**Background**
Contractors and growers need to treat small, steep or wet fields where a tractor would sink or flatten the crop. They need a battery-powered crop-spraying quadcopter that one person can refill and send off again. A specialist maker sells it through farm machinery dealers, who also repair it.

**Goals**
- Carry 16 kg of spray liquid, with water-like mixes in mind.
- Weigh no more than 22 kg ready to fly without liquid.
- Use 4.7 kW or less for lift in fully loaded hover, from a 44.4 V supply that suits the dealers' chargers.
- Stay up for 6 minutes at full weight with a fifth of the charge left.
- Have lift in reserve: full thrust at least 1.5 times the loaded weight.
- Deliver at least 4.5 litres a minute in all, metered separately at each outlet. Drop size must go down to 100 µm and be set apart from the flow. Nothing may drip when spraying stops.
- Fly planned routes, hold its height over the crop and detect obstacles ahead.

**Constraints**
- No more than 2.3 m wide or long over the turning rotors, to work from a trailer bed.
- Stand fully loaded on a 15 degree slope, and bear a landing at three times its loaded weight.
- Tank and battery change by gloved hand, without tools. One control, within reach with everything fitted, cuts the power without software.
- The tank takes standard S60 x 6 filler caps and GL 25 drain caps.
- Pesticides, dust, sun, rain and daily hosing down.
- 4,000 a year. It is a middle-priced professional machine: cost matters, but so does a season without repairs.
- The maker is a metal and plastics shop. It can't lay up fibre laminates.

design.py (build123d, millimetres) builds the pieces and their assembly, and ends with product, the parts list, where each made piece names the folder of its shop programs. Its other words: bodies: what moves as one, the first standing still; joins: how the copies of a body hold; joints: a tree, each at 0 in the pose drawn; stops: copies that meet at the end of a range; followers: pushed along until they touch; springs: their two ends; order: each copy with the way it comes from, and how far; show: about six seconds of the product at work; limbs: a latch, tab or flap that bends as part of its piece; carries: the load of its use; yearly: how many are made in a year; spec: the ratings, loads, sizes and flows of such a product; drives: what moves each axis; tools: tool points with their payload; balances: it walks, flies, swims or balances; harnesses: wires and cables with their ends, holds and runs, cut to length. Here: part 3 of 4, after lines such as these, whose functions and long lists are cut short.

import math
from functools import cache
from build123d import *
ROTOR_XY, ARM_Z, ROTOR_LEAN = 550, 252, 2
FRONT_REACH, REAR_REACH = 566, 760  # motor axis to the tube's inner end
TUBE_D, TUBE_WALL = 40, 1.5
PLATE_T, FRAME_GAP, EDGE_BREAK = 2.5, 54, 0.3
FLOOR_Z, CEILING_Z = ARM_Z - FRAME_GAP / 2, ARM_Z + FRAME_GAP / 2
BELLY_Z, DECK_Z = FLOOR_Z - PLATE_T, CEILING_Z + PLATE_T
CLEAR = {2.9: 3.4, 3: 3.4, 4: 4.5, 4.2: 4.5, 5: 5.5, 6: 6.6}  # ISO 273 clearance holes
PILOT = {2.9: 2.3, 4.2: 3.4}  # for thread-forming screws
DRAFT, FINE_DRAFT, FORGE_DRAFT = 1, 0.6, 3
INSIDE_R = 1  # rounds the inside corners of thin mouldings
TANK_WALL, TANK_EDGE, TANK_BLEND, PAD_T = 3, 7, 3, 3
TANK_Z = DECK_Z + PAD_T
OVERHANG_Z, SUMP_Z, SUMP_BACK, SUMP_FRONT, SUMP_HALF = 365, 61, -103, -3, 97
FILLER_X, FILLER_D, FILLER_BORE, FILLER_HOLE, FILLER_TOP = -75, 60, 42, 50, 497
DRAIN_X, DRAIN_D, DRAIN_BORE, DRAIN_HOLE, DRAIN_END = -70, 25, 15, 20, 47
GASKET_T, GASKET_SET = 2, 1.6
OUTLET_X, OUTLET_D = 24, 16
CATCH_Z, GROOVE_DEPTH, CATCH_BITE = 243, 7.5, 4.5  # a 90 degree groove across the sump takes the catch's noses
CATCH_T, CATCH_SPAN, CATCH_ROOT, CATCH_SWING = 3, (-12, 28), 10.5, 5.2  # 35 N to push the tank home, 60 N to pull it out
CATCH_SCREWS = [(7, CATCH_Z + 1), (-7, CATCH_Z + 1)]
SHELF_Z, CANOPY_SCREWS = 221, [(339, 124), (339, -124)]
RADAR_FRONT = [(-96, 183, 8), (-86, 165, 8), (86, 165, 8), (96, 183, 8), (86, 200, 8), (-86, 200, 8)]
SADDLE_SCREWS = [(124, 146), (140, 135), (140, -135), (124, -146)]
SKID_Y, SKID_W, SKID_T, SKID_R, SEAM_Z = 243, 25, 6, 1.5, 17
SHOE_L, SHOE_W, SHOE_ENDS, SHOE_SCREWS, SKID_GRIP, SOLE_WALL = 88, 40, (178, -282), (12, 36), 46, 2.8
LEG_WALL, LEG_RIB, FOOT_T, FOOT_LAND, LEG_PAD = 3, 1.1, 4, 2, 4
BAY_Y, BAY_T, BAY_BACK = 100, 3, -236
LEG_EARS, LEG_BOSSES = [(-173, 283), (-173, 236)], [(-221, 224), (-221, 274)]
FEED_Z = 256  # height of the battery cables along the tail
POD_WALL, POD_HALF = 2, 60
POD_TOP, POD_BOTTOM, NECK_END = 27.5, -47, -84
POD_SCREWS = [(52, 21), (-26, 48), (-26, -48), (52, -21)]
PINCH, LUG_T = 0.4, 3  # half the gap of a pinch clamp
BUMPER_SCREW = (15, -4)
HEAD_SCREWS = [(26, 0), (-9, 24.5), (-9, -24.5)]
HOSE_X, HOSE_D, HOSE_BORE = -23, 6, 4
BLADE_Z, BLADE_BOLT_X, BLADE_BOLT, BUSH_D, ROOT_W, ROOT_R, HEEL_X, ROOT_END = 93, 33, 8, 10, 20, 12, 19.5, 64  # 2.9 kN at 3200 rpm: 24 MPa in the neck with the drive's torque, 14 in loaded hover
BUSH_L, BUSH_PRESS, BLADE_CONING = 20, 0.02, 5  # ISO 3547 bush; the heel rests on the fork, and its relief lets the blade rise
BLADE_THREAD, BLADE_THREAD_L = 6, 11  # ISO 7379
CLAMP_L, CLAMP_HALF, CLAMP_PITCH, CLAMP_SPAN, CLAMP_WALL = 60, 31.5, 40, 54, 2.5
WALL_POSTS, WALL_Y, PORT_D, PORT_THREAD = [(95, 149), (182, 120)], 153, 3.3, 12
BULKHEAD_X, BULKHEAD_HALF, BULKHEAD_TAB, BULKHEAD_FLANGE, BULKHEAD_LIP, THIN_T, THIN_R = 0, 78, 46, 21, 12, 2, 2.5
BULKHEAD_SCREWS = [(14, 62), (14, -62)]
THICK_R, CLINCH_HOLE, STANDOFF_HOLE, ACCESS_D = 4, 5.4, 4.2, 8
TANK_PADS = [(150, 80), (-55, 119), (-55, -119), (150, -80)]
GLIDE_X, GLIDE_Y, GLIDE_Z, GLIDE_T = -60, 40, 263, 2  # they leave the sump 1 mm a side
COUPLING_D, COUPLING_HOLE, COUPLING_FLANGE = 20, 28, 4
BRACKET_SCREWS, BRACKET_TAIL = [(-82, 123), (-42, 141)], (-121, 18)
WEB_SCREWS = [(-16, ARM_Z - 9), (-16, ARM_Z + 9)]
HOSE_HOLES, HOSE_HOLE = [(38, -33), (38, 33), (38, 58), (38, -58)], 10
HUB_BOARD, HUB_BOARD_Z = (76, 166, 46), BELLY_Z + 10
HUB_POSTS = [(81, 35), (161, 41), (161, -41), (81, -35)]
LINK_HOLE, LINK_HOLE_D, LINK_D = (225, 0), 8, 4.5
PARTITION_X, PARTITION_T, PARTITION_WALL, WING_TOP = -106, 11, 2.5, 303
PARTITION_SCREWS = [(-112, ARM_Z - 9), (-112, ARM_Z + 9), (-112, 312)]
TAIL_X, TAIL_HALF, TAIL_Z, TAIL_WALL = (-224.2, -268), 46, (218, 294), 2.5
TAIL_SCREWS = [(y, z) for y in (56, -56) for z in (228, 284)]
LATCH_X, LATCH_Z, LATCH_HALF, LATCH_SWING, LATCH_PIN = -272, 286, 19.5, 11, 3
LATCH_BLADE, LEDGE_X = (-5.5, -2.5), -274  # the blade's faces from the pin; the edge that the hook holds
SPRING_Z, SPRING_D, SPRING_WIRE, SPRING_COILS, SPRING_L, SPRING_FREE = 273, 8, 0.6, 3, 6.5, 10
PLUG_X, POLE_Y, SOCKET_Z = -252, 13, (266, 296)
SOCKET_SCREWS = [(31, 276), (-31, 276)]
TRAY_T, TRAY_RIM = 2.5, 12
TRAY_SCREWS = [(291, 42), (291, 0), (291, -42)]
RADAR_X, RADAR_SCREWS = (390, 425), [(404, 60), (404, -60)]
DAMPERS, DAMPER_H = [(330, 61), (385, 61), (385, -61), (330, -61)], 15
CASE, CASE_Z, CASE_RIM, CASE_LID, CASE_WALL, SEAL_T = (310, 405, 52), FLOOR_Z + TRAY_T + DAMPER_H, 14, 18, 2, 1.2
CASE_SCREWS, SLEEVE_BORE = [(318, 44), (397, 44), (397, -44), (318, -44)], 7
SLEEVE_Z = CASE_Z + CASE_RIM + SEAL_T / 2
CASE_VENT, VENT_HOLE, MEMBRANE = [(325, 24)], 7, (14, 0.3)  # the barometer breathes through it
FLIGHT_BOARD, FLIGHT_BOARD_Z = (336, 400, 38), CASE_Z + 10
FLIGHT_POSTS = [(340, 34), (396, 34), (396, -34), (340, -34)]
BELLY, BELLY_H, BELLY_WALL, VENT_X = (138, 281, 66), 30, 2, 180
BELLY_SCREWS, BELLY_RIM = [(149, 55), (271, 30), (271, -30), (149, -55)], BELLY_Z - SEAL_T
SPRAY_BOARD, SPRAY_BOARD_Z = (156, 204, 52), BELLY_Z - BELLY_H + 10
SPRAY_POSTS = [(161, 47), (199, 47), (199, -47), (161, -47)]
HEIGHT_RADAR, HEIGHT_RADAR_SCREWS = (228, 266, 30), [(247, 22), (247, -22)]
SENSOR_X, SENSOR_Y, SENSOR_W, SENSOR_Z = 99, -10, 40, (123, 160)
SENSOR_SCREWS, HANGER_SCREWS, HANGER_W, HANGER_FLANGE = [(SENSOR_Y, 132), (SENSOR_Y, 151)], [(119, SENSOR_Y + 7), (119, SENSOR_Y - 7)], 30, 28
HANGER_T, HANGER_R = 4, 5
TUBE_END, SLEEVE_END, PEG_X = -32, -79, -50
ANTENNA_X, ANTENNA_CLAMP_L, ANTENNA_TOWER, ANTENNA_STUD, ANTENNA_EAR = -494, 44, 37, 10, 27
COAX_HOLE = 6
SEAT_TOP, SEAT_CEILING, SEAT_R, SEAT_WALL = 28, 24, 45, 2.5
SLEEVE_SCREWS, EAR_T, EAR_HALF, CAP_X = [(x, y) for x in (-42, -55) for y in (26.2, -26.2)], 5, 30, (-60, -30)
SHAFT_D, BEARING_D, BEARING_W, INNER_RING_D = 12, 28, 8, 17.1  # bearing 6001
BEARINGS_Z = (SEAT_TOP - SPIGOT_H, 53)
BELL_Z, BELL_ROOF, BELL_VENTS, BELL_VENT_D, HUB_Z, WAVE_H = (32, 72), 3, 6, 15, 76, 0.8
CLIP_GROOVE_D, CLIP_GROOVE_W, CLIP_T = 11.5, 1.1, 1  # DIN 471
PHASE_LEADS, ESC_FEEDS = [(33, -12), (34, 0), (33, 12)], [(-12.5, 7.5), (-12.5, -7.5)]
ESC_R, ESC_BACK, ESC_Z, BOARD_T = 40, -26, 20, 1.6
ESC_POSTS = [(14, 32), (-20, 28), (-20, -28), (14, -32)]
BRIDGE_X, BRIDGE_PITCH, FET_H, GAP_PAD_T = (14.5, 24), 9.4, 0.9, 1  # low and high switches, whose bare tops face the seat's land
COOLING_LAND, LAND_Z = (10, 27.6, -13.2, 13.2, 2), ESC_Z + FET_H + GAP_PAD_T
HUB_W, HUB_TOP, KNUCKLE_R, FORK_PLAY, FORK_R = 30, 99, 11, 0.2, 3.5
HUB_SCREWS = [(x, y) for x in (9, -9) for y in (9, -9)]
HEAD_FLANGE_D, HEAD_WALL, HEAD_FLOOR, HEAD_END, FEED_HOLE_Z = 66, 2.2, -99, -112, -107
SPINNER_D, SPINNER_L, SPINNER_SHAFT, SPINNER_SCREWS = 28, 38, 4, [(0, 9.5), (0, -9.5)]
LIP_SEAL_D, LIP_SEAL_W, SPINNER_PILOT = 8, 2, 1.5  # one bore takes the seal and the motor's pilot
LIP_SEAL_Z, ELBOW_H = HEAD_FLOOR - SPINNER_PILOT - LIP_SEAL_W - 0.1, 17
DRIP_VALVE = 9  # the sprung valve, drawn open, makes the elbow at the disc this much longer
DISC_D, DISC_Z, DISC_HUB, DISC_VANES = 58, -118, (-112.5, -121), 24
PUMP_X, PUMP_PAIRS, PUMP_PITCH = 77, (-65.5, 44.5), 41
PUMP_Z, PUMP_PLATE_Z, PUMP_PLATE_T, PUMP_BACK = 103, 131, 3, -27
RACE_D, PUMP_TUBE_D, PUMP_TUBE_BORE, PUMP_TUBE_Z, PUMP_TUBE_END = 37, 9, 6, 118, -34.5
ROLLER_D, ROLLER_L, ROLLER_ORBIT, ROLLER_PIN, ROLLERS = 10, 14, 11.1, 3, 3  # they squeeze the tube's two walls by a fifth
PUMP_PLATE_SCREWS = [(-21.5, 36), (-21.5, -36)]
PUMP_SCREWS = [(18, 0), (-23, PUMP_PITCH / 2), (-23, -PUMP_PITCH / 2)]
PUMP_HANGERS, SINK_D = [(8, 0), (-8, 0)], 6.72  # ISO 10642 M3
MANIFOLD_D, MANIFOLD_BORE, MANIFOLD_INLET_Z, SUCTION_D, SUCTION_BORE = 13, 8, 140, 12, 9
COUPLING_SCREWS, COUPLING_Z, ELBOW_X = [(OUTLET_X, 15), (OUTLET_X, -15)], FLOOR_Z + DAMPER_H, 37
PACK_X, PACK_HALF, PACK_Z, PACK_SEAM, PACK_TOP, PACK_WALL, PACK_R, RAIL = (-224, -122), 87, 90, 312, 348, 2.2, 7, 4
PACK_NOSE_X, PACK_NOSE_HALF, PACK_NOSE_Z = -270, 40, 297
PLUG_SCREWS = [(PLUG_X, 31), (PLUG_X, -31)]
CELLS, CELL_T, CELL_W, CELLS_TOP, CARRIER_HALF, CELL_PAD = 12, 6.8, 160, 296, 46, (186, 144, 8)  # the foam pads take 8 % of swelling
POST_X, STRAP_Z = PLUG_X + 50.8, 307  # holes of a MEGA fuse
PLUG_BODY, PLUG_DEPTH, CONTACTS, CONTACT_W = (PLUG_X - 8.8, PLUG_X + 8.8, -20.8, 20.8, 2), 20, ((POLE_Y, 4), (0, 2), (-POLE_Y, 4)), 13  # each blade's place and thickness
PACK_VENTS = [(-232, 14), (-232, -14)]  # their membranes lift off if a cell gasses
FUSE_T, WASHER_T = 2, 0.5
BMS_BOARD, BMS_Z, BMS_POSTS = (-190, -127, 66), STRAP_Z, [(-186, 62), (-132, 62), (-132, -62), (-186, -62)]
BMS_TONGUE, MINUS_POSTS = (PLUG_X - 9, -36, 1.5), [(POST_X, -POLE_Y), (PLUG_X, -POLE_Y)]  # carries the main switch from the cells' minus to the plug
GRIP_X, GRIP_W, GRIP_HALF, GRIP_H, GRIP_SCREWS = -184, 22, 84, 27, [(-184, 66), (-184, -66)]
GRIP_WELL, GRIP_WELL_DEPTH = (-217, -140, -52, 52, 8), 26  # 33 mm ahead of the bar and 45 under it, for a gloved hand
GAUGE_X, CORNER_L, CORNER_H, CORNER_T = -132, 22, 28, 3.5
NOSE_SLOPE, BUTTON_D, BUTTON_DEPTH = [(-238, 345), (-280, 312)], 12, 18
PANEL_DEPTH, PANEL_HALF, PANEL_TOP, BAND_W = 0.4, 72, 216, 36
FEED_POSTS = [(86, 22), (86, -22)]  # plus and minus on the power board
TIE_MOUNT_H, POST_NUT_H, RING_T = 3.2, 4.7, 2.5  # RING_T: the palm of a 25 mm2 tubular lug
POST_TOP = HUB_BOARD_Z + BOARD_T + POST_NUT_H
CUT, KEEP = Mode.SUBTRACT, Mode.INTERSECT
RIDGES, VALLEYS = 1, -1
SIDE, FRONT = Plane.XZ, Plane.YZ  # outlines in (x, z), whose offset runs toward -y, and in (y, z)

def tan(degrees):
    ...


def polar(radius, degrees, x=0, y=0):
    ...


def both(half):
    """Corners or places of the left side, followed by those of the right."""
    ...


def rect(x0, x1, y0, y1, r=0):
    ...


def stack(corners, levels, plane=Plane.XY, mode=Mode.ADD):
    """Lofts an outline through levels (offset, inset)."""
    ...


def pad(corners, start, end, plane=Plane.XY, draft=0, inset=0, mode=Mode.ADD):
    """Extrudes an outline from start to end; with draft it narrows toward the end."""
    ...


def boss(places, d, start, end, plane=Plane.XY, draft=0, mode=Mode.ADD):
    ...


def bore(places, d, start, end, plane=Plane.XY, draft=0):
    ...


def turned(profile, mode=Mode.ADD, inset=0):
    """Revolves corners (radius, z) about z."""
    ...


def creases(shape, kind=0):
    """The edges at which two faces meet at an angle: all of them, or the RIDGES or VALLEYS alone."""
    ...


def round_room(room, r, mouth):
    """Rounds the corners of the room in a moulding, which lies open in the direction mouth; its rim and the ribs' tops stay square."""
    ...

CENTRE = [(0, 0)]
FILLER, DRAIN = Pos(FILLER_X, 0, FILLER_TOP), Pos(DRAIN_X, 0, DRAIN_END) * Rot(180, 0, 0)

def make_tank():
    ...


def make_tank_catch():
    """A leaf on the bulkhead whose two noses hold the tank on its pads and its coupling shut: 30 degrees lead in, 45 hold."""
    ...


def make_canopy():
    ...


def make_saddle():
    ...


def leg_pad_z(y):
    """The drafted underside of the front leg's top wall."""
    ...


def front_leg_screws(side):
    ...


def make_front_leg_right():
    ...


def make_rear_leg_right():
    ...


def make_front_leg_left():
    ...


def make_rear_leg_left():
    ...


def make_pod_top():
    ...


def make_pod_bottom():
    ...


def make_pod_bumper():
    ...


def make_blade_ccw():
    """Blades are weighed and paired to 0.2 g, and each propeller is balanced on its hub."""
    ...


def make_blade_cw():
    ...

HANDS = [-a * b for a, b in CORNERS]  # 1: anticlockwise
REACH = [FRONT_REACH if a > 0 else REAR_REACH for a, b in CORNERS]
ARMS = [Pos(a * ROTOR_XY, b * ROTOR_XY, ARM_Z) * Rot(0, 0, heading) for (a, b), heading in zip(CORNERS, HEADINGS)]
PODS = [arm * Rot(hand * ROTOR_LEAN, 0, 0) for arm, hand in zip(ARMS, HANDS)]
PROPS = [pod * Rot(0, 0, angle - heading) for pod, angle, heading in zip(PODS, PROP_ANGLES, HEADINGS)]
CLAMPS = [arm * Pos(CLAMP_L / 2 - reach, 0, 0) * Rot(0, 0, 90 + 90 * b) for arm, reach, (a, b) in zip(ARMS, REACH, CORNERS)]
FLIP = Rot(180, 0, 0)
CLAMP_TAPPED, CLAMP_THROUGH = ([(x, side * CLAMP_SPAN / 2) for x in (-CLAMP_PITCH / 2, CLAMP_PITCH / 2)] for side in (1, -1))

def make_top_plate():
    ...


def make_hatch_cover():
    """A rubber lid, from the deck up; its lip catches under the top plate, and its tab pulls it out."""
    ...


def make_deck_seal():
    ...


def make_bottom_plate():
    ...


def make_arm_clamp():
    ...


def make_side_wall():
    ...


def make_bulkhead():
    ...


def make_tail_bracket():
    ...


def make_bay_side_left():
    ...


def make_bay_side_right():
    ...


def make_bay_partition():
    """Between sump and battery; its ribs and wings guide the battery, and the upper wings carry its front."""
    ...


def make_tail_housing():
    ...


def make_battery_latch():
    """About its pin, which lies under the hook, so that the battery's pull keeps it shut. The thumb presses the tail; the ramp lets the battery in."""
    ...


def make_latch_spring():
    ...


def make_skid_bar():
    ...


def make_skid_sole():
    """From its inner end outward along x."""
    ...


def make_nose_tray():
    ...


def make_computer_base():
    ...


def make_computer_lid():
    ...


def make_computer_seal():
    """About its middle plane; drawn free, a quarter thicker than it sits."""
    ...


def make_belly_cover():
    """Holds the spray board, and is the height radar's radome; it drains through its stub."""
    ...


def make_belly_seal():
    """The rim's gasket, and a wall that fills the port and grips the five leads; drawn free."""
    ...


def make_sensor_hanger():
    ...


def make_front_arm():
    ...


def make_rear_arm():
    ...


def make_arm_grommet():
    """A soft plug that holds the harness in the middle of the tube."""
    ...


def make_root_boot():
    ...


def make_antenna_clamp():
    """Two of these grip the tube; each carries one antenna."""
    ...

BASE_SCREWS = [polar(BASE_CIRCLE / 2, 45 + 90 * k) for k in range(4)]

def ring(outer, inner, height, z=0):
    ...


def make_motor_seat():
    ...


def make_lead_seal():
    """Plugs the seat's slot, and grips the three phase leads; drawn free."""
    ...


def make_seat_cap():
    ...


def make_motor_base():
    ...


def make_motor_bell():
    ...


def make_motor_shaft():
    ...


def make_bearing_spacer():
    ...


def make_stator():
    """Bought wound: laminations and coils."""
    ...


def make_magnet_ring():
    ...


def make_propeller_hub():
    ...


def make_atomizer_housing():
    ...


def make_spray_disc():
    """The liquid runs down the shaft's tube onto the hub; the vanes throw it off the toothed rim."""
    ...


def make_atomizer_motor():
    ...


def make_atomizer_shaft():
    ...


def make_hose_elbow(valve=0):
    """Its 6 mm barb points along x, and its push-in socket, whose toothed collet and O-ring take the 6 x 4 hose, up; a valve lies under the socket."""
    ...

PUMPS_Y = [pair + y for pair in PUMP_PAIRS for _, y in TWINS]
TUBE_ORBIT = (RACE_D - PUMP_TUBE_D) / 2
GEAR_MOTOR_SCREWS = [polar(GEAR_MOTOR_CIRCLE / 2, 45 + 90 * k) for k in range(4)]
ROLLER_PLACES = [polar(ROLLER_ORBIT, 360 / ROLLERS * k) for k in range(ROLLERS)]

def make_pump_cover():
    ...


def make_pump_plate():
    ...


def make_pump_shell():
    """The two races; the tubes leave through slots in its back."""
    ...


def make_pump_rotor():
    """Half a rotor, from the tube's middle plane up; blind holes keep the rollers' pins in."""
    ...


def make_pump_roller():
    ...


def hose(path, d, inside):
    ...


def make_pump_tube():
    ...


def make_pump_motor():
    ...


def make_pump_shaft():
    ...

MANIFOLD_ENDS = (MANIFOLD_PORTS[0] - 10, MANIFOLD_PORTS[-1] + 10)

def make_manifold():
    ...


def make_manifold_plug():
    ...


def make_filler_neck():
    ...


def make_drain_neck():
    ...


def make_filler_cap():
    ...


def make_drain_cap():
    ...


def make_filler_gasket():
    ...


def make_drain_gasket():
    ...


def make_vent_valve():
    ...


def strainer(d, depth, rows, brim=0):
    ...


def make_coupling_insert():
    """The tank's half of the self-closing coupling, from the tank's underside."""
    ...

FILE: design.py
def make_coupling_socket():
    """From its flange, which floats on two rubber mounts, so that its funnel finds the tank's spigot."""
    barb, top, r = BELLY_Z - 1.5 - COUPLING_Z, TANK_Z - 1.5 - COUPLING_Z, COUPLING_D / 2
    with BuildPart() as part:
        turned([(3, barb - 16), (SUCTION_BORE / 2 + 0.2, barb - 16), (SUCTION_BORE / 2 + 0.2, barb), (5, barb), (5, 0), (r, 0), (r, top), (8.5, top), (6.1, top - 3), (6.1, top - 22), (3, top - 22)])
        pad(rect(-7, 7, -20, 20, 5), 0, COUPLING_FLANGE)
        bore(CENTRE, 6, 0, COUPLING_FLANGE)
        bore([(0, y) for _, y in COUPLING_SCREWS], CLEAR[3], 0, COUPLING_FLANGE)
    return part.part


def make_dip_hose():
    top = TANK_Z + 22
    with BuildLine(SIDE) as path:
        Line((OUTLET_X, TANK_Z + 8), (OUTLET_X, top))
        ThreePointArc((OUTLET_X, top), ((OUTLET_X + DRAIN_X) / 2, top + (OUTLET_X - DRAIN_X) / 2), (DRAIN_X, top))
        Line((DRAIN_X, top), (DRAIN_X, SUMP_Z + 20))
    return hose(path.wire(), SUCTION_D, SUCTION_BORE)


# Battery

SLOPE_TOP, SLOPE_FOOT = (Vector(x, 0, z) for x, z in NOSE_SLOPE)
BUTTON = Plane(SLOPE_TOP + (SLOPE_FOOT - SLOPE_TOP) / 3, x_dir=(0, 1, 0), z_dir=(SLOPE_TOP - SLOPE_FOOT).cross(Vector(0, 1, 0)))


def pack_edge():
    return rect(*PACK_X, -PACK_HALF, PACK_HALF, PACK_R)


def case_body(depth=0):
    with BuildPart() as part:
        pad(pack_edge(), PACK_SEAM, PACK_Z + depth, draft=FINE_DRAFT, inset=depth)
        pad(rect(PACK_NOSE_X, -200, -PACK_NOSE_HALF, PACK_NOSE_HALF, 5), PACK_SEAM, PACK_NOSE_Z + depth, draft=DRAFT, inset=depth)
    return part.part


def make_battery_case():
    foot, middle = PACK_Z + CORNER_H + 2, sum(PACK_X) / 2
    with BuildPart() as panels:
        pad(rect(PACK_X[0] - 1, PACK_X[0] + 5, -PANEL_HALF, PANEL_HALF), PACK_Z, PANEL_TOP)
        pad(rect(middle - BAND_W / 2, middle + BAND_W / 2, -PACK_HALF - 1, PACK_HALF + 1), PACK_Z, PACK_NOSE_Z)
        pad(pack_edge(), PACK_SEAM, PACK_Z - 1, draft=FINE_DRAFT, inset=PANEL_DEPTH, mode=CUT)
    with BuildPart() as room:
        add(case_body(PACK_WALL))
        round_room(room, INSIDE_R, UP)
    with BuildPart() as part:
        add(case_body())
        add(panels.part, mode=CUT)
        for side in (1, -1):
            for x in (PACK_X[0] + 10, PACK_X[1] - 10):
                stack(rect(x - 3, x + 3, side * (PACK_HALF - 5), side * (PACK_HALF + RAIL)), [(PACK_SEAM, 0), (foot, 2.1)])
            stack(rect(PACK_X[1] - 5, PACK_X[1] + RAIL + 0.7, side * 75 - 3, side * 75 + 3), [(PACK_SEAM, 0), (foot, 2.1)])
            pad(rect(PACK_X[1] - 11.5, PACK_X[1] - 8.5, side * PACK_HALF, side * (PACK_HALF + 2 * RAIL)), PACK_SEAM, WING_TOP - 0.22, draft=DRAFT)  # rests on a wing
        pad(rect(LEDGE_X, PACK_NOSE_X + 1, -LATCH_HALF, LATCH_HALF), PACK_SEAM, PACK_SEAM - 3.5, draft=DRAFT)
        add(room.part, mode=CUT)
        pad(rect(PACK_NOSE_X + 1, PACK_NOSE_X + 5.5, 1 - PACK_NOSE_HALF + 2, PACK_NOSE_HALF - 3), PACK_NOSE_Z + 1, PACK_SEAM, draft=DRAFT)
        pad(rect(PLUG_X - 9, PLUG_X + 9, -21, 21, 2), PACK_NOSE_Z, PACK_NOSE_Z + 3, mode=CUT)
        bore(PLUG_SCREWS, CLEAR[3], PACK_NOSE_Z, PACK_NOSE_Z + 3)
        bore(PACK_VENTS, VENT_HOLE, PACK_NOSE_Z, PACK_NOSE_Z + 3)
    return part.part


def lid_body(depth=0):
    with BuildPart() as nose:
        pad(rect(PACK_NOSE_X + 3.5, -200, -PACK_NOSE_HALF, PACK_NOSE_HALF, 5), PACK_SEAM, PACK_TOP, draft=DRAFT, inset=depth)
        pad([(-280, 300), (-190, 300), (-190, NOSE_SLOPE[0][1]), (*NOSE_SLOPE[0], 8), NOSE_SLOPE[1]], -50, 50, SIDE, inset=depth, mode=KEEP)
    with BuildPart() as part:
        pad(pack_edge(), PACK_SEAM, PACK_TOP - depth, draft=FINE_DRAFT, inset=depth)
        add(nose.part)
        pad(rect(*GRIP_WELL), PACK_TOP, PACK_TOP - GRIP_WELL_DEPTH - depth, draft=2, inset=-depth, mode=CUT)
    return part.part


@cache
def battery_lid_blank():
    with BuildPart() as room:
        add(lid_body(PACK_WALL))
        round_room(room, INSIDE_R, DOWN)
    with BuildPart() as part:
        add(lid_body())
        fillet(creases(part.part, VALLEYS), INSIDE_R)
        add(room.part, mode=CUT)
        for x in (PACK_X[0] + 20, PACK_X[1] - 20):
            for side in (1, -1):
                stack(rect(x - 1, x + 1, side * (PACK_HALF - 7), side * (PACK_HALF - 1)), [(PACK_TOP - 1, -0.1), (PACK_SEAM, 0.3)])
                pad(rect(x - 0.7, x + 0.7, side * (PACK_HALF - 6.7), side * (PACK_HALF - PACK_WALL - 0.1)), PACK_SEAM, PACK_SEAM - 2.5, draft=3)
        bore(GRIP_SCREWS, CLEAR[4.2], PACK_TOP, PACK_TOP - 3)
        pad(rect(GAUGE_X - 2, GAUGE_X + 2, -15, 15, 1), PACK_TOP, PACK_TOP - 3, mode=CUT)
    return part.part


def make_battery_lid():
    with BuildPart() as part:
        add(battery_lid_blank())
        bore(CENTRE, BUTTON_D + 0.2, 1, -PACK_WALL - 1, BUTTON)
    return part.part


def make_power_button():
    with BuildPart() as part:
        turned([(0, -BUTTON_DEPTH), (5, -BUTTON_DEPTH), (5, -12), (BUTTON_D / 2, -12), (BUTTON_D / 2, 0), (7, 0), (7, 0.7), (6.2, 1.5), (4.7, 1.5), (4.7, 0.5), (4.5, 0.5), (4.5, 1.8), (0, 1.8)])
    return part.part


def make_warning_label():
    """Beside the button, in the button's coordinates."""
    with BuildPart() as part:
        pad(rect(10, 34, -8, 8, 2), 0, 0.2)
    return part.part


def grip_body(depth=0, mode=Mode.ADD):
    return stack(rect(GRIP_X - GRIP_W / 2, GRIP_X + GRIP_W / 2, -GRIP_HALF, GRIP_HALF, 5), [(PACK_TOP, depth), (PACK_TOP + GRIP_H - 2 - depth / 2, depth + 0.3), (PACK_TOP + GRIP_H - depth, 2 + depth * 0.6)], mode=mode)


def grip_arch(mode=Mode.ADD):
    return pad([(-52, PACK_TOP - 1), (52, PACK_TOP - 1), (46, PACK_TOP + 19, 4), (-46, PACK_TOP + 19, 4)], GRIP_X - 50, GRIP_X + 50, FRONT, mode=mode)


def make_battery_handle():
    with BuildPart() as part:
        grip_body()
        grip_body(2.5, CUT)
        grip_arch(CUT)
        boss(GRIP_SCREWS, 8.4, PACK_TOP, PACK_TOP + GRIP_H - 2, draft=-DRAFT)
        bore(GRIP_SCREWS, PILOT[4.2], PACK_TOP, PACK_TOP + GRIP_H - 1.6, draft=FINE_DRAFT)
    return part.part


def make_battery_corner():
    """A rubber cap on a corner of the case, which lies toward +x, +y and +z of the origin."""
    t, long = CORNER_T, CORNER_L
    with BuildPart() as part:
        pad([(-t, -t, PACK_R + 1), (long, -t), (long, 10), (10, long), (-t, long)], -t, CORNER_H)
        chamfer(part.edges().group_by(Axis.Z)[0], 1.5)
        pad([(0, 0, PACK_R - 1.5), (40, 0), (40, 40), (0, 40)], 0, 40, mode=CUT)
        for plane, start, end in ((SIDE, -2, 5), (FRONT, -5, 2)):
            pad([(long + 1, 12), (long + 1, CORNER_H + 1), (12, CORNER_H + 1)], start, end, plane, mode=CUT)
    return part.part


def make_cell_stack():
    """Bought: twelve pouch cells in series under a tab carrier with two posts."""
    middle, low = sum(PACK_X) / 2, PACK_Z + PACK_WALL
    half = CELLS * CELL_T / 2
    with BuildPart() as part:
        with BuildSketch(Plane.XY.offset(low)), Locations((middle, 0)):
            Rectangle(2 * half - 2, CELL_W - 8)
            with GridLocations(CELL_T, 0, CELLS, 1):
                Rectangle(CELL_T - 0.6, CELL_W)
        extrude(amount=CELLS_TOP - low - 6)
        pad(rect(middle - CARRIER_HALF, middle + CARRIER_HALF, -CELL_W / 2 - 2, CELL_W / 2 + 2, 3), CELLS_TOP - 6, CELLS_TOP)
        boss([(POST_X, POLE_Y), (POST_X, -POLE_Y)], 14, CELLS_TOP, STRAP_Z)
        boss(BMS_POSTS, 6, CELLS_TOP, BMS_Z)
        bore([(POST_X, POLE_Y), (POST_X, -POLE_Y)], 6, STRAP_Z, STRAP_Z - 9)
        bore(BMS_POSTS, 3, BMS_Z, BMS_Z - 6)
    return part.part


def cell_pad_edge():
    return rect(-CELL_PAD[0] / 2, CELL_PAD[0] / 2, -CELL_PAD[1] / 2, CELL_PAD[1] / 2, 3)


def make_cell_pad():
    """Drawn free; the case's taper squeezes it by a quarter at most."""
    with BuildPart() as part:
        pad(cell_pad_edge(), 0, CELL_PAD[2])
    return part.part


def make_pack_fuse():
    middle = (PLUG_X + POST_X) / 2
    with BuildPart() as part:
        pad(rect(middle - 34.3, middle + 34.3, -8.1, 8.1, 3), 0, FUSE_T)
        pad(rect(middle - 14.6, middle + 14.6, -9.5, 9.5, 2), -4.3, 6.4)
        bore([(PLUG_X, 0), (POST_X, 0)], CLEAR[6], 0, FUSE_T)
    return part.part


def make_battery_plug():
    """The live half: its sprung contacts lie deep in the slots of an insulating body."""
    floor, end = PACK_NOSE_Z + PACK_WALL, SOCKET_Z[1] - PLUG_DEPTH
    with BuildPart() as part:
        pad(rect(PLUG_X - 10, PLUG_X + 10, -36, 36, 3), floor, STRAP_Z - 1)
        pad(rect(*PLUG_BODY), end, STRAP_Z)
        chamfer(part.edges().group_by(Axis.Z)[0], 0.8)
        for y, t in CONTACTS:
            pad(rect(PLUG_X - CONTACT_W / 2 - 0.6, PLUG_X + CONTACT_W / 2 + 0.6, y - t / 2 - 0.1, y + t / 2 + 0.1), end, SOCKET_Z[1] - 1, mode=CUT)
        bore([(PLUG_X, POLE_Y), (PLUG_X, -POLE_Y)], 6, STRAP_Z, STRAP_Z - 9)
        bore(PLUG_SCREWS, 3, floor, floor + 5)
    return part.part


def make_battery_socket():
    back, (low, top) = TAIL_X[1] + TAIL_WALL, SOCKET_Z
    with BuildPart() as part:
        pad(rect(back, PLUG_X + 12, -24, 24, 2), low, top)
        pad(rect(-37, 37, 270, 282, 3), back, back + 8, FRONT)
        for y in (POLE_Y, -POLE_Y):
            pad(rect(y - 7, y + 7, FEED_Z - 7, low), back + 1, PLUG_X - 2, FRONT)
            bore([(y, FEED_Z)], 5, PLUG_X - 2, PLUG_X - 11, FRONT)
        stack(rect(*PLUG_BODY), [(top, -1.6), (top - 1.5, -0.6), (top - PLUG_DEPTH - 1, -0.6)], mode=CUT)
        for y, t in CONTACTS:
            stack(rect(PLUG_X - CONTACT_W / 2, PLUG_X + CONTACT_W / 2, y - t / 2, y + t / 2), [(low + 1, 0), (top - 5, 0), (top - 3, 0.7)])
        bore(SOCKET_SCREWS, 4, back, back + 8, FRONT)
    return part.part


def make_light_pipe():
    with BuildPart() as part:
        pad(rect(GAUGE_X - 2, GAUGE_X + 2, -15, 15, 1), BMS_Z + BOARD_T + 2, PACK_TOP)
    return part.part


# Bare circuit boards


def board(size, posts, studs=()):
    back, front, half = size
    with BuildPart() as part:
        pad(rect(back, front, -half, half, 3), 0, BOARD_T)
        bore(posts, 3.2, 0, BOARD_T)
        if studs:
            bore(studs, 5.3, 0, BOARD_T)
    return part.part


def make_power_board():
    return board(HUB_BOARD, HUB_POSTS, FEED_POSTS)


def make_flight_board():
    return board(FLIGHT_BOARD, FLIGHT_POSTS)


def make_spray_board():
    return board(SPRAY_BOARD, SPRAY_POSTS)


def make_battery_board():
    (back, front, half), (tip, right, left) = BMS_BOARD, BMS_TONGUE
    with BuildPart() as part:
        pad([(front, half, 3), (back, half, 3), (back, left, 1), (tip, left, 3), (tip, right, 3), (back, right, 1), (back, -half, 3), (front, -half, 3)], 0, BOARD_T)
        bore(BMS_POSTS, 3.2, 0, BOARD_T)
        bore(MINUS_POSTS, 6.4, 0, BOARD_T)
    return part.part


def make_motor_board():
    with BuildPart() as part:
        boss(CENTRE, 2 * ESC_R, 0, BOARD_T)
        pad(rect(ESC_BACK, 50, -50, 50), 0, BOARD_T, mode=KEEP)
        bore(ESC_POSTS, 3.2, 0, BOARD_T)
        bore(PHASE_LEADS, 3.75, 0, BOARD_T)
        bore(ESC_FEEDS, 4.4, 0, BOARD_T)
    return part.part


# Bought sensors


def antenna(profile):
    with BuildPart() as part:
        turned([(0, -9), (ANTENNA_STUD / 2, -9), (ANTENNA_STUD / 2, 0), *profile])
    return part.part


def make_rtk_antenna():
    return antenna([(17.5, 0), (17.5, 12), (24, 16, 2), (24, 29, 3), (17, 38, 2), (11.5, 39), (11.5, 78, 3), (0, 78)])


def make_radio_antenna():
    return antenna([(11.5, 0), (11.5, 6), (10.5, 8), (9, 70, 2), (0, 70)])


def make_front_radar():
    with BuildPart() as part:
        stack(RADAR_FRONT, [(RADAR_X[0], 0), (RADAR_X[1] - 3, 0), (RADAR_X[1], 2)], FRONT)
        pad(rect(-30, 30, 168, 186, 4), RADAR_X[0] - 12, RADAR_X[0], FRONT)
        bore(RADAR_SCREWS, 3, RADAR_FRONT[-1][1], RADAR_FRONT[-1][1] - 6)
    return part.part


def make_height_radar():
    low = BELLY_Z - BELLY_H + BELLY_WALL
    with BuildPart() as part:
        pad(rect(HEIGHT_RADAR[0], HEIGHT_RADAR[1], -HEIGHT_RADAR[2], HEIGHT_RADAR[2], 4), low, low + 12)
        bore(HEIGHT_RADAR_SCREWS, 3, low, low + 6)
    return part.part


def make_optical_sensor():
    back = SENSOR_X + HANGER_T
    with BuildPart() as part:
        pad(rect(back, back + 18, SENSOR_Y - SENSOR_W / 2, SENSOR_Y + SENSOR_W / 2, 3), *SENSOR_Z)
        boss([(back + 9, SENSOR_Y)], 12, SENSOR_Z[0], SENSOR_Z[0] - 2)
        bore(SENSOR_SCREWS, 3, back, back + 6, FRONT)
    return part.part


# Standard parts


def screw(d, length, head, key=0, tip=None):
    """A shank under a turned head, with a hexagon socket or a cross recess."""
    top = head[-1][1]
    with BuildPart() as part:
        turned([(0, -length), *(tip or [(0.38 * d, -length), (d / 2, 0.12 * d - length)]), *head, (0, top)])
        with BuildSketch(Plane.XY.offset(top)):
            if key:
                RegularPolygon(key / 2, 6, major_radius=False)
            else:
                Rectangle(d, d / 4)
                Rectangle(d / 4, d)
        extrude(amount=-0.35 * d, mode=CUT)
    return part.part


@cache
def standard_screw(name):
    kind, size = name.split()
    d, length = map(float, size.lstrip("M").split("x"))
    if kind == "ISO7380":
        r, key = {3: (2.85, 2), 4: (3.8, 2.5), 5: (4.75, 3), 6: (5.25, 4)}[d]
        return screw(d, length, [(d / 2, 0), (r, 0), (r, 0.08 * d), (0.82 * r, 0.4 * d, 0.8 * r), (0.4 * d, 0.55 * d)], key)
    if kind == "ISO7379":
        r, tip = BLADE_THREAD / 2, length + BLADE_THREAD_L
        return screw(d - 0.02, tip, [(d / 2 - 0.01, 0), (6.5, 0), (6.5, 5), (6, 5.5)], 4, [(r - 0.5, -tip), (r, 0.5 - tip), (r, -length), (d / 2 - 0.01, -length)])
    if kind == "ISO4762":
        return screw(d, length, [(d / 2, 0), (0.75 * d + 0.5, 0), (0.75 * d + 0.5, 0.9 * d), (0.65 * d + 0.5, d)], d - 1)
    if kind == "ISO10642":
        return screw(d, length, [(d / 2, -0.62 * d), (1.12 * d, 0)], 2)
    return screw(d, length, [(d / 2, 0), (0.95 * d, 0), (0.95 * d, 0.48 * d), (0.62 * d, 0.83 * d)], tip=[(0.1 * d, -length), (d / 2, 0.8 * d - length)])


def make_wing_screw():
    with BuildPart() as part:
        turned([(0, -12), (2, -12), (2.5, -11.5), (2.5, 0), (5.5, 0), (4.5, 6.5), (0, 6.5)])
        for side in (1, -1):
            pad([(side * 3, 1), (side * 13, 4, 4), (side * 13, 13, 4), (side * 6, 13, 3), (side * 3, 6)], -1.2, 1.2, SIDE)
    return part.part


def nut(d, flats, height, collar=0):
    with BuildPart() as part:
        with BuildSketch():
            RegularPolygon(flats / 2, 6, major_radius=False)
        extrude(amount=height)
        if collar:
            boss(CENTRE, 0.94 * flats, height, collar, draft=15)
        bore(CENTRE, d, 0, height + collar)
    return part.part


def make_clinch_nut():
    with BuildPart() as part:
        turned([(2, -0.9), (CLINCH_HOLE / 2, -0.9), (CLINCH_HOLE / 2, 0), (3.95, 0), (3.95, 2), (2, 2)])
    return part.part


def make_bearing_outer():
    with BuildPart() as part:
        add(ring(BEARING_D, INNER_RING_D + 0.5, BEARING_W))
        chamfer(part.edges().filter_by(GeomType.CIRCLE).group_by(SortBy.RADIUS)[-1], 0.3)
    return part.part

def make_wave_washer():
    """Drawn 0.3 higher than its room."""
    swing = (WAVE_H + 0.1) / 2
    rims = [Edge.make_spline([(*polar(r, a), swing - 0.15 + swing * math.cos(math.radians(3 * a))) for a in range(0, 360, 10)], periodic=True) for r in (6.1, 8.5)]
    with BuildPart() as part:
        extrude(Face.make_surface_from_curves(*rims), amount=0.2, dir=(0, 0, 1))
    return part.part


def make_circlip():
    inner = CLIP_GROOVE_D / 2
    with BuildPart() as part:
        with BuildSketch():
            with Locations((0, 0.36)):
                Circle(inner + 1.44)
            with Locations((3.35, -6.5), (-3.35, -6.5)):
                Circle(1.8)
                Circle(0.85, mode=CUT)
            Circle(inner, mode=CUT)
            Rectangle(3.3, 12, align=(Align.CENTER, Align.MAX), mode=CUT)
        extrude(amount=CLIP_T)
    return part.part


def grommet(hole, inside, panel=PLATE_T, lip=2):
    with BuildPart() as part:
        turned([(inside / 2, -1.5), (hole / 2 + lip, -1.5), (hole / 2 + lip, 0), (hole / 2, 0), (hole / 2, panel), (hole / 2 + lip, panel), (hole / 2 + lip, panel + 1.5), (inside / 2, panel + 1.5)])
    return part.part


def make_damper():
    with BuildPart() as part:
        turned([(0, 4.6), (1.5, 4.6), (1.5, 0), (5, 0), (5, DAMPER_H), (1.5, DAMPER_H), (1.5, DAMPER_H - 4.6), (0, DAMPER_H - 4.6)])
    return part.part


def make_tank_pad():
    with BuildPart() as part:
        boss(CENTRE, 20, 0, -PAD_T)
    return part.part


def make_vent_membrane():
    with BuildPart() as part:
        boss(CENTRE, MEMBRANE[0], 0, MEMBRANE[1])
    return part.part


def make_tank_glide():
    with BuildPart() as part:
        turned([(0, 0), (10, 0), (10, 0.6), (7, GLIDE_T), (0, GLIDE_T)])
    return part.part


def dowel(d, length):
    with BuildPart() as part:
        boss(CENTRE, d, 0, length)
        chamfer(part.edges().filter_by(GeomType.CIRCLE), 0.3)
    return part.part


def make_shaft_ring():
    """A springless lip seal, greased; its lip points at the liquid."""
    r, shaft = LIP_SEAL_D / 2 + 0.05, SPINNER_SHAFT / 2
    with BuildPart() as part:
        turned([(r - 0.7, 0), (r, 0), (r, LIP_SEAL_W), (shaft + 0.4, LIP_SEAL_W), (shaft, 0.4), (shaft, 0.2), (shaft + 0.35, 0.2), (shaft + 0.8, 1.4), (r - 0.7, 1.4)])
    return part.part


def make_tie_mount():
    with BuildPart() as part:
        pad(rect(-6.25, 6.25, -6.25, 6.25, 1), 0, 1)
        pad(rect(-3.2, 3.2, -2, 2), 1, TIE_MOUNT_H)
        pad(rect(-1.6, 1.6, -2, 2), 1, TIE_MOUNT_H - 1, mode=CUT)
    return part.part


def make_thermal_pad():
    """Between the switches' tops and the seat's land; drawn free, 0.25 thicker than it sits."""
    with BuildPart() as part:
        pad(rect(*COOLING_LAND), LAND_Z - GAP_PAD_T, LAND_Z + 0.25, inset=-0.5)
    return part.part


# Places of the copies

UP, DOWN, AHEAD, BACK, LEFT, RIGHT = (0, 0, 1), (0, 0, -1), (1, 0, 0), (-1, 0, 0), (0, 1, 0), (0, -1, 0)
SIDES = (1, -1)


def on(places, z, frames=(Pos(),)):
    return [frame * Pos(x, y, z) for frame in frames for x, y in places]


def under(places, z, frames=(Pos(),)):
    return [place * FLIP for place in on(places, z, frames)]


def facing(at, direction):
    return Plane(at, z_dir=direction).location


def sideways(places, y, out=1, frames=(Pos(),)):
    """On both sides, facing outward (out 1) or inward (out -1)."""
    return [frame * facing((x, side * y, z), (0, side * out, 0)) for frame in frames for side in SIDES for x, z in places]


def lengthways(places, x, direction):
    return [facing((x, y, z), direction) for y, z in places]


TUBES = [pod * Rot(90 - 90 * hand, 0, 0) for pod, hand in zip(PODS, HANDS)]
MASTS = [pod * Pos(ANTENNA_X, 0, 0) * turn for pod in PODS[2:] for turn in (Pos(), FLIP)]
BLADES = [prop * Rot(0, 0, turn) * Pos(0, 0, BLADE_Z) for prop in PROPS for turn in (0, 180)]
PAIRS = [Pos(PUMP_X, y, 0) for y in PUMP_PAIRS]
PUMPS = [Pos(PUMP_X, y, 0) for y in PUMPS_Y]
BOTH_SIDES = [Pos(0, 0, ARM_Z), Pos(0, 0, ARM_Z) * FLIP]
SOLES = [Pos(x, side * SKID_Y, 0) * Rot(0, 0, turn) for side in SIDES for x, turn in zip(SHOE_ENDS, (0, 180))]
GROMMETS_X = [(SLEEVE_END + 8, 12 - reach) for reach in REACH]
OUTSIDE, MOTOR_FACE, MANIFOLD = BAY_Y + BAY_T, PUMP_PLATE_Z + PUMP_PLATE_T, Pos(OUTLET_X, 0, PUMP_TUBE_Z)
FRAME_SCREWS = both(BRACKET_SCREWS) + BULKHEAD_SCREWS
GLIDES = sideways([(GLIDE_X, GLIDE_Z)], BAY_Y, -1) + [facing((x, side * GLIDE_Y, GLIDE_Z), out) for x, out in ((BULKHEAD_X, BACK), (PARTITION_X, AHEAD)) for side in SIDES]
CELL_PADS = [Plane((sum(PACK_X) / 2 + side * (CELLS * CELL_T / 2 - 0.3), 0, (PACK_Z + CELLS_TOP) / 2 - 2), x_dir=UP, z_dir=(side, 0, 0)).location for side in SIDES]
TIE_MOUNTS = ([Plane((x, side * y, z), x_dir=AHEAD, z_dir=(0, side, 0)).location for side in SIDES for x, y, z in ((-145, OUTSIDE, FEED_Z), (-55, OUTSIDE + BAY_T, ARM_Z))]
              + on([(x, side * y) for x, y in ((150, 80), (250, 34), (245, 14)) for side in SIDES] + [(286, 72)], FLOOR_Z))


def corner_places():
    places = []
    for z, up in ((PACK_Z, 1), (PACK_TOP, -1)):
        lean = abs(z - PACK_SEAM) * tan(FINE_DRAFT)
        for x, ahead in ((PACK_X[0] + lean, 1), (PACK_X[1] - lean, -1)):
            for side in SIDES:
                along = (ahead, 0, 0) if ahead * -side * up > 0 else (0, -side, 0)
                places.append(Plane((x, side * (PACK_HALF - lean), z), x_dir=along, z_dir=(0, 0, up)).location)
    return places


CLINCH_NUTS = (under(TRAY_SCREWS, BELLY_Z) + on(BULKHEAD_SCREWS, FLOOR_Z + THIN_T) + under(BULKHEAD_SCREWS, CEILING_Z - THIN_T)
               + [frame * place for frame in BOTH_SIDES for place in on(BRACKET_SCREWS, BAY_T - FRAME_GAP / 2) + under(BRACKET_SCREWS, FRAME_GAP / 2 - BAY_T) + [facing((x, OUTSIDE + BAY_T, z - ARM_Z), LEFT) for x, z in WEB_SCREWS]]
               + sideways(LEG_EARS, BAY_Y, -1) + lengthways(TAIL_SCREWS, BAY_BACK + BAY_T, AHEAD) + under(HANGER_SCREWS, BELLY_Z - HANGER_T) + on(BELLY_SCREWS, FLOOR_Z))

# Machine screws come with a locking patch on the thread (DIN 267-28), but for those under a lock nut
SCREWS = {
    "Clamp bolt": ("ISO7380 M4x40", on(CLAMP_THROUGH, DECK_Z - ARM_Z, CLAMPS) + under(CLAMP_TAPPED, BELLY_Z - ARM_Z, CLAMPS)),
    "Top plate screw": ("ISO7380 M4x10", on(CLAMP_TAPPED, DECK_Z - ARM_Z, CLAMPS) + on(both(WALL_POSTS), DECK_Z)),
    "Bottom plate screw": ("ISO7380 M4x10", under(CLAMP_THROUGH, BELLY_Z - ARM_Z, CLAMPS[2:]) + under(both(WALL_POSTS[:1]), BELLY_Z)),
    "Frame screw": ("ISO7380 M4x8", under(FRAME_SCREWS, BELLY_Z) + on(FRAME_SCREWS, DECK_Z)),
    "Locating screw": ("ISO7380 M5x12", on(CENTRE, DECK_Z - ARM_Z, CLAMPS[2:])),
    "Front leg screw": ("ISO7380 M4x16", [Pos(x, y, leg_pad_z(y)) * FLIP for side in SIDES for x, y in front_leg_screws(side)]),
    "Bracket screw": ("ISO7380 M4x8", sideways(WEB_SCREWS, BAY_Y, -1)),
    "Partition screw": ("TAPPING 4.2x16", sideways(PARTITION_SCREWS[:2], OUTSIDE + BAY_T) + sideways(PARTITION_SCREWS[2:], OUTSIDE)),
    "Rear leg screw": ("ISO7380 M4x10", sideways(LEG_EARS, OUTSIDE + LEG_PAD)),
    "Leg boss screw": ("TAPPING 4.2x16", sideways(LEG_BOSSES, BAY_Y, -1)),
    "Tail screw": ("ISO7380 M4x8", lengthways(TAIL_SCREWS, BAY_BACK - 3, BACK)),
    "Socket screw": ("ISO7380 M4x10", lengthways(SOCKET_SCREWS, TAIL_X[1], BACK)),
    "Terminal screw": ("ISO7380 M5x10", lengthways([(POLE_Y, FEED_Z), (-POLE_Y, FEED_Z)], PLUG_X - 2 + RING_T, AHEAD)),
    "Feed post": ("ISO7380 M5x16", under(FEED_POSTS, HUB_BOARD_Z)),
    "Shoe screw": ("TAPPING 4.2x19", on([(s, 0) for s in SHOE_SCREWS], SEAM_Z + FOOT_T, SOLES)),
    "Saddle screw": ("TAPPING 2.9x13", under(SADDLE_SCREWS, CEILING_Z)),
    "Canopy screw": ("TAPPING 4.2x13", under(CANOPY_SCREWS, SHELF_Z - 1.02)),
    "Tray screw": ("ISO7380 M4x8", on(TRAY_SCREWS, FLOOR_Z + TRAY_T)),
    "Damper screw": ("ISO7380 M3x6", under(DAMPERS, FLOOR_Z) + on(DAMPERS, CASE_Z + CASE_WALL + 0.5) + under(COUPLING_SCREWS, BELLY_Z)),
    "Case screw": ("TAPPING 2.9x25", under(CASE_SCREWS, CASE_Z - WASHER_T)),
    "Flight board screw": ("TAPPING 2.9x9.5", on(FLIGHT_POSTS, FLIGHT_BOARD_Z + BOARD_T)),
    "Spray board screw": ("TAPPING 2.9x9.5", on(SPRAY_POSTS, SPRAY_BOARD_Z + BOARD_T)),
    "Power board screw": ("ISO7380 M3x8", on(HUB_POSTS, HUB_BOARD_Z + BOARD_T)),
    "Battery board screw": ("ISO7380 M3x6", on(BMS_POSTS, BMS_Z + BOARD_T)),
    "Front radar screw": ("ISO7380 M3x6", on(RADAR_SCREWS, RADAR_FRONT[-1][1] + 2)),
    "Height radar screw": ("ISO7380 M3x6", under(HEIGHT_RADAR_SCREWS, BELLY_Z - BELLY_H)),
    "Belly screw": ("ISO7380 M4x35", under(BELLY_SCREWS, BELLY_Z - BELLY_H)),
    "Hanger screw": ("ISO7380 M4x10", on(HANGER_SCREWS, FLOOR_Z)),
    "Sensor screw": ("ISO7380 M3x8", lengthways(SENSOR_SCREWS, SENSOR_X, BACK)),
    "Coupling screw": ("ISO7380 M3x8", on(COUPLING_SCREWS, COUPLING_Z + COUPLING_FLANGE)),
    "Catch screw": ("ISO7380 M3x12", lengthways(CATCH_SCREWS, BULKHEAD_X, BACK)),
    "Pump hanger screw": ("TAPPING 4.2x13", on(PUMP_HANGERS, FLOOR_Z, PAIRS)),
    "Pump shell screw": ("TAPPING 2.9x38", under(PUMP_SCREWS[1:], PUMP_Z, PAIRS)),
    "Pump nose screw": ("TAPPING 2.9x13", under(PUMP_SCREWS[:1], PUMP_PLATE_Z - 3, PAIRS)),
    "Pump plate screw": ("ISO7380 M3x6", on(PUMP_PLATE_SCREWS, MOTOR_FACE + 2.5, PAIRS)),
    "Pump motor screw": ("ISO10642 M3x8", under(GEAR_MOTOR_SCREWS, PUMP_PLATE_Z, PUMPS)),
    "Motor screw": ("ISO7380 M4x10", under(BASE_SCREWS, SEAT_CEILING, PODS)),
    "Motor board screw": ("ISO7380 M3x8", under(ESC_POSTS, ESC_Z - BOARD_T, PODS)),
    "Pinch screw": ("ISO4762 M4x12", under(SLEEVE_SCREWS, -PINCH - EAR_T, PODS)),
    "Pod screw": ("TAPPING 2.9x13", under(POD_SCREWS, PINCH - POD_WALL, PODS)),
    "Bumper screw": ("TAPPING 2.9x9.5", sideways([BUMPER_SCREW], POD_HALF + 3, frames=PODS)),
    "Head screw": ("TAPPING 2.9x9.5", under(HEAD_SCREWS, POD_BOTTOM - 3, PODS)),
    "Atomizer screw": ("ISO7380 M3x6", under(SPINNER_SCREWS, HEAD_FLOOR - HEAD_WALL - WASHER_T, PODS)),
    "Hub screw": ("ISO4762 M4x30", on(HUB_SCREWS, HUB_TOP, PROPS)),
    "Blade bolt": (f"ISO7379 {BLADE_BOLT}x{HUB_W}", [blade * facing((BLADE_BOLT_X, HUB_W / 2, 0), LEFT) for blade in BLADES]),
    "Antenna screw": ("TAPPING 2.9x13", on([(0, -ANTENNA_EAR)], 4, MASTS)),
    "Plug screw": ("ISO7380 M3x6", under(PLUG_SCREWS, PACK_NOSE_Z)),
    "Strap screw": ("ISO7380 M6x10", [Pos(x, y, STRAP_Z + t) for x in (PLUG_X, POST_X) for y, t in ((POLE_Y, FUSE_T), (-POLE_Y, BOARD_T))]),
    "Handle screw": ("TAPPING 4.2x13", under(GRIP_SCREWS, PACK_TOP - PACK_WALL)),
}


def copies(piece, places):
    return [place * piece for place in places]


def screws(name):
    size, places = SCREWS[name]
    return copies(standard_screw(size), places)


if __name__ == "__main__":
    assembly = Compound(children=[
        make_bottom_plate(),  # Bottom plate-1
        make_top_plate(),  # Top plate-1
        Pos(0, 0, DECK_Z) * make_hatch_cover(),  # Hatch cover-1
        *copies(make_arm_clamp(), CLAMPS + [clamp * FLIP for clamp in CLAMPS]),  # Arm clamp
        *copies(make_side_wall(), BOTH_SIDES),  # Side wall
        Pos(0, 0, ARM_Z) * make_bulkhead(),  # Bulkhead-1
        *copies(make_tail_bracket(), BOTH_SIDES),  # Tail bracket
        make_bay_side_left(),  # Bay side left-1
        make_bay_side_right(),  # Bay side right-1
        make_bay_partition(),  # Bay partition-1
        make_tail_housing(),  # Tail housing-1
        make_battery_socket(),  # Battery socket-1
        Pos(LATCH_X, 0, LATCH_Z) * make_battery_latch(),  # Battery latch-1
        facing((LATCH_X, -25, LATCH_Z), LEFT) * dowel(LATCH_PIN, 50),  # Latch pin-1
        facing((TAIL_X[1], 0, SPRING_Z), BACK) * make_latch_spring(),  # Latch spring-1
        make_front_leg_left(),  # Front leg left-1
        make_front_leg_right(),  # Front leg right-1
        make_rear_leg_left(),  # Rear leg left-1
        make_rear_leg_right(),  # Rear leg right-1
        *copies(make_skid_bar(), on([(0, SKID_Y), (0, -SKID_Y)], SEAM_Z - SKID_T / 2)),  # Skid bar
        *copies(make_skid_sole(), SOLES),  # Skid sole
        make_canopy(),  # Canopy-1
        make_saddle(),  # Saddle-1
        make_nose_tray(),  # Nose tray-1
        *copies(make_damper(), on(DAMPERS, FLOOR_Z + TRAY_T) + on(COUPLING_SCREWS, FLOOR_Z)),  # Damper
        make_computer_base(),  # Computer base-1
        make_computer_lid(),  # Computer lid-1
        Pos(0, 0, SLEEVE_Z) * make_computer_seal(),  # Computer seal-1
        *copies(make_vent_membrane(), on(CASE_VENT, CASE_Z + CASE_WALL) + under(PACK_VENTS, PACK_NOSE_Z)),  # Vent membrane
        Pos(0, 0, FLIGHT_BOARD_Z) * make_flight_board(),  # Flight board-1
        Pos(0, 0, HUB_BOARD_Z) * make_power_board(),  # Power board-1
        *copies(nut(5, 8, POST_NUT_H), on(FEED_POSTS, HUB_BOARD_Z + BOARD_T)),  # Post nut
        *copies(nut(5, 8, 4.7, 6.2), on(FEED_POSTS, POST_TOP + RING_T)),  # Lug nut
        Pos(0, 0, SPRAY_BOARD_Z) * make_spray_board(),  # Spray board-1
        *copies(ring(STANDOFF_HOLE, 3, HUB_BOARD_Z - BELLY_Z), on(HUB_POSTS, BELLY_Z)),  # Standoff
        make_belly_cover(),  # Belly cover-1
        make_belly_seal(),  # Belly seal-1
        make_front_radar(),  # Front radar-1
        make_height_radar(),  # Height radar-1
        make_sensor_hanger(),  # Sensor hanger-1
        make_optical_sensor(),  # Optical sensor-1
        *copies(grommet(HOSE_HOLE, HOSE_D), on(HOSE_HOLES, BELLY_Z)),  # Hose grommet
        Pos(*LINK_HOLE, BELLY_Z) * grommet(LINK_HOLE_D, LINK_D),  # Link grommet-1
        *copies(make_tie_mount(), TIE_MOUNTS),  # Tie mount
        *copies(make_tank_pad(), under(TANK_PADS, DECK_Z)),  # Tank pad
        *copies(make_tank_glide(), GLIDES),  # Tank glide
        *copies(make_front_arm(), TUBES[:2]),  # Front arm
        *copies(make_rear_arm(), TUBES[2:]),  # Rear arm
        *copies(make_arm_grommet(), [pod * facing((x, 0, 0), out) for pod, ends in zip(PODS, GROMMETS_X) for x, out in zip(ends, (AHEAD, BACK))]),  # Arm grommet
        *copies(make_root_boot(), [arm * facing((CLAMP_L - REAR_REACH, 0, 0), AHEAD) for arm in ARMS[2:]]),  # Root boot
        *copies(grommet(COAX_HOLE, COAX_HOLE - 2, TUBE_WALL, 1.5), on(CENTRE, TUBE_D / 2 - TUBE_WALL - 0.2, MASTS)),  # Coax grommet
        *copies(make_antenna_clamp(), MASTS),  # Antenna clamp
        *copies(make_rtk_antenna(), on(CENTRE, ANTENNA_TOWER, MASTS[::2])),  # RTK antenna
        *copies(make_radio_antenna(), on(CENTRE, ANTENNA_TOWER, MASTS[1::2])),  # Radio antenna
        *copies(nut(ANTENNA_STUD, 16, 5), under(CENTRE, ANTENNA_TOWER - 2.5, MASTS)),  # Antenna nut
        *copies(make_motor_seat(), PODS),  # Motor seat
        *copies(make_seat_cap(), under(CENTRE, 0, PODS)),  # Seat cap
        *copies(make_pod_top(), PODS),  # Pod top
        *copies(make_pod_bottom(), PODS),  # Pod bottom
        *copies(make_pod_bumper(), PODS),  # Pod bumper
        *copies(make_motor_board(), under(CENTRE, ESC_Z, PODS)),  # Motor board
        *copies(make_thermal_pad(), PODS),  # Thermal pad
        *copies(make_lead_seal(), PODS),  # Lead seal
        *copies(make_motor_base(), PODS),  # Motor base
        *copies(make_stator(), PODS),  # Stator
        *copies(make_bearing_outer(), [pod * Pos(0, 0, z) for pod in PODS for z in BEARINGS_Z]),  # Bearing outer ring
        *copies(ring(INNER_RING_D, SHAFT_D, BEARING_W), [pod * Pos(0, 0, z) for pod in PODS for z in BEARINGS_Z]),  # Bearing inner ring
        *copies(make_bearing_spacer(), on(CENTRE, BEARINGS_Z[0] + BEARING_W, PODS)),  # Bearing spacer
        *copies(make_motor_bell(), PROPS),  # Motor bell
        *copies(make_magnet_ring(), PROPS),  # Magnet ring
        *copies(make_motor_shaft(), PROPS),  # Motor shaft
        *copies(make_wave_washer(), on(CENTRE, BEARINGS_Z[1] + BEARING_W, PROPS)),  # Wave washer
        *copies(make_circlip(), on(CENTRE, BEARINGS_Z[0] - CLIP_T, PROPS)),  # Circlip
        *copies(make_propeller_hub(), PROPS),  # Propeller hub
        *copies(make_blade_ccw(), BLADES[0:2] + BLADES[4:6]),  # Blade ccw
        *copies(make_blade_cw(), BLADES[2:4] + BLADES[6:8]),  # Blade cw
        *copies(ring(BUSH_D, BLADE_BOLT + 0.03, BUSH_L, -BUSH_L / 2), [blade * facing((BLADE_BOLT_X, 0, 0), LEFT) for blade in BLADES]),  # Blade bush
        *copies(nut(BLADE_THREAD, 10, 5.2, 7), [blade * facing((BLADE_BOLT_X, -HUB_W / 2, 0), RIGHT) for blade in BLADES]),  # Blade nut
        *copies(make_atomizer_housing(), PODS),  # Atomizer housing
        *copies(make_atomizer_motor(), PODS),  # Atomizer motor
        *copies(make_atomizer_shaft(), PODS),  # Atomizer shaft
        *copies(make_shaft_ring(), on(CENTRE, LIP_SEAL_Z, PODS)),  # Shaft ring
        *copies(make_spray_disc(), PODS),  # Spray disc
        *copies(nut(3, 5.5, 2.4, 4), under(CENTRE, DISC_HUB[1], PODS)),  # Disc nut
        *copies(make_hose_elbow(DRIP_VALVE), on([(HOSE_X, 0)], FEED_HOLE_Z, PODS)),  # Valve elbow
        *copies(make_hose_elbow(), on([(ELBOW_X, y + TUBE_ORBIT) for y in PUMPS_Y], PUMP_TUBE_Z)),  # Hose elbow
        *copies(make_pump_cover(), PAIRS),  # Pump cover
        *copies(make_pump_plate(), PAIRS),  # Pump plate
        *copies(make_pump_shell(), PAIRS),  # Pump shell
        *copies(make_pump_motor(), on(CENTRE, MOTOR_FACE, PUMPS)),  # Pump motor
        *copies(make_pump_shaft(), on(CENTRE, MOTOR_FACE, PUMPS)),  # Pump shaft
        *copies(make_pump_rotor(), on(CENTRE, PUMP_TUBE_Z, PUMPS) + under(CENTRE, PUMP_TUBE_Z, PUMPS)),  # Pump rotor
        *copies(make_pump_roller(), on(ROLLER_PLACES, PUMP_TUBE_Z, PUMPS)),  # Pump roller
        *copies(dowel(ROLLER_PIN, 20), on(ROLLER_PLACES, PUMP_TUBE_Z - 10, PUMPS)),  # Roller pin
        *copies(make_pump_tube(), on(CENTRE, PUMP_TUBE_Z, PUMPS)),  # Pump tube
        *copies(ring(PUMP_TUBE_D + 1, PUMP_TUBE_D - 0.2, 5), [pump * facing((PUMP_TUBE_END + 2, side * TUBE_ORBIT, PUMP_TUBE_Z), AHEAD) for pump in PUMPS for side in SIDES]),  # Tube clip
        MANIFOLD * make_manifold(),  # Manifold-1
        *copies(make_manifold_plug(), [MANIFOLD * facing((0, y, 0), out) for y, out in zip(MANIFOLD_ENDS, (RIGHT, LEFT))]),  # Manifold plug
        Pos(OUTLET_X, 0, PUMP_TUBE_Z + 8) * ring(SUCTION_D, SUCTION_BORE, BELLY_Z - PUMP_TUBE_Z - 11),  # Suction hose-1
        *copies(ring(SUCTION_D + 1, SUCTION_D - 0.2, 6), [Pos(OUTLET_X, 0, z) for z in (PUMP_TUBE_Z + 11, BELLY_Z - 12, TANK_Z + 11)]),  # Hose clip
        Pos(OUTLET_X, 0, COUPLING_Z) * make_coupling_socket(),  # Coupling socket-1
        Pos(OUTLET_X, 0, DECK_Z) * make_deck_seal(),  # Deck seal-1
        Pos(0, 0, CATCH_Z) * make_tank_catch(),  # Tank catch-1
        *copies(nut(3, 5.5, 2.4, 4), lengthways(CATCH_SCREWS, BULKHEAD_X + THIN_T + CATCH_T, AHEAD)),  # Catch nut
        make_tank(),  # Tank-1
        Pos(OUTLET_X, 0, TANK_Z) * make_coupling_insert(),  # Coupling insert-1
        make_dip_hose(),  # Dip hose-1
        Pos(DRAIN_X, 0, SUMP_Z + 28) * strainer(SUCTION_D + 1, 24, 8),  # Outlet filter-1
        FILLER * make_filler_neck(),  # Filler neck-1
        DRAIN * make_drain_neck(),  # Drain neck-1
        FILLER * strainer(FILLER_BORE - 0.5, 60, 24, 2),  # Inlet filter-1
        FILLER * Pos(0, 0, GASKET_SET) * make_filler_cap(),  # Filler cap-1
        FILLER * Pos(0, 0, (GASKET_SET - GASKET_T) / 2) * make_filler_gasket(),  # Filler gasket-1
        FILLER * Pos(0, 0, GASKET_SET) * make_vent_valve(),  # Vent valve-1
        DRAIN * Pos(0, 0, GASKET_SET) * make_drain_cap(),  # Drain cap-1
        DRAIN * Pos(0, 0, (GASKET_SET - GASKET_T) / 2) * make_drain_gasket(),  # Drain gasket-1
        make_battery_case(),  # Battery case-1
        make_battery_lid(),  # Battery lid-1
        make_battery_handle(),  # Battery handle-1
        *copies(make_battery_corner(), corner_places()),  # Battery corner
        make_cell_stack(),  # Cell stack-1
        *copies(make_cell_pad(), CELL_PADS),  # Cell pad
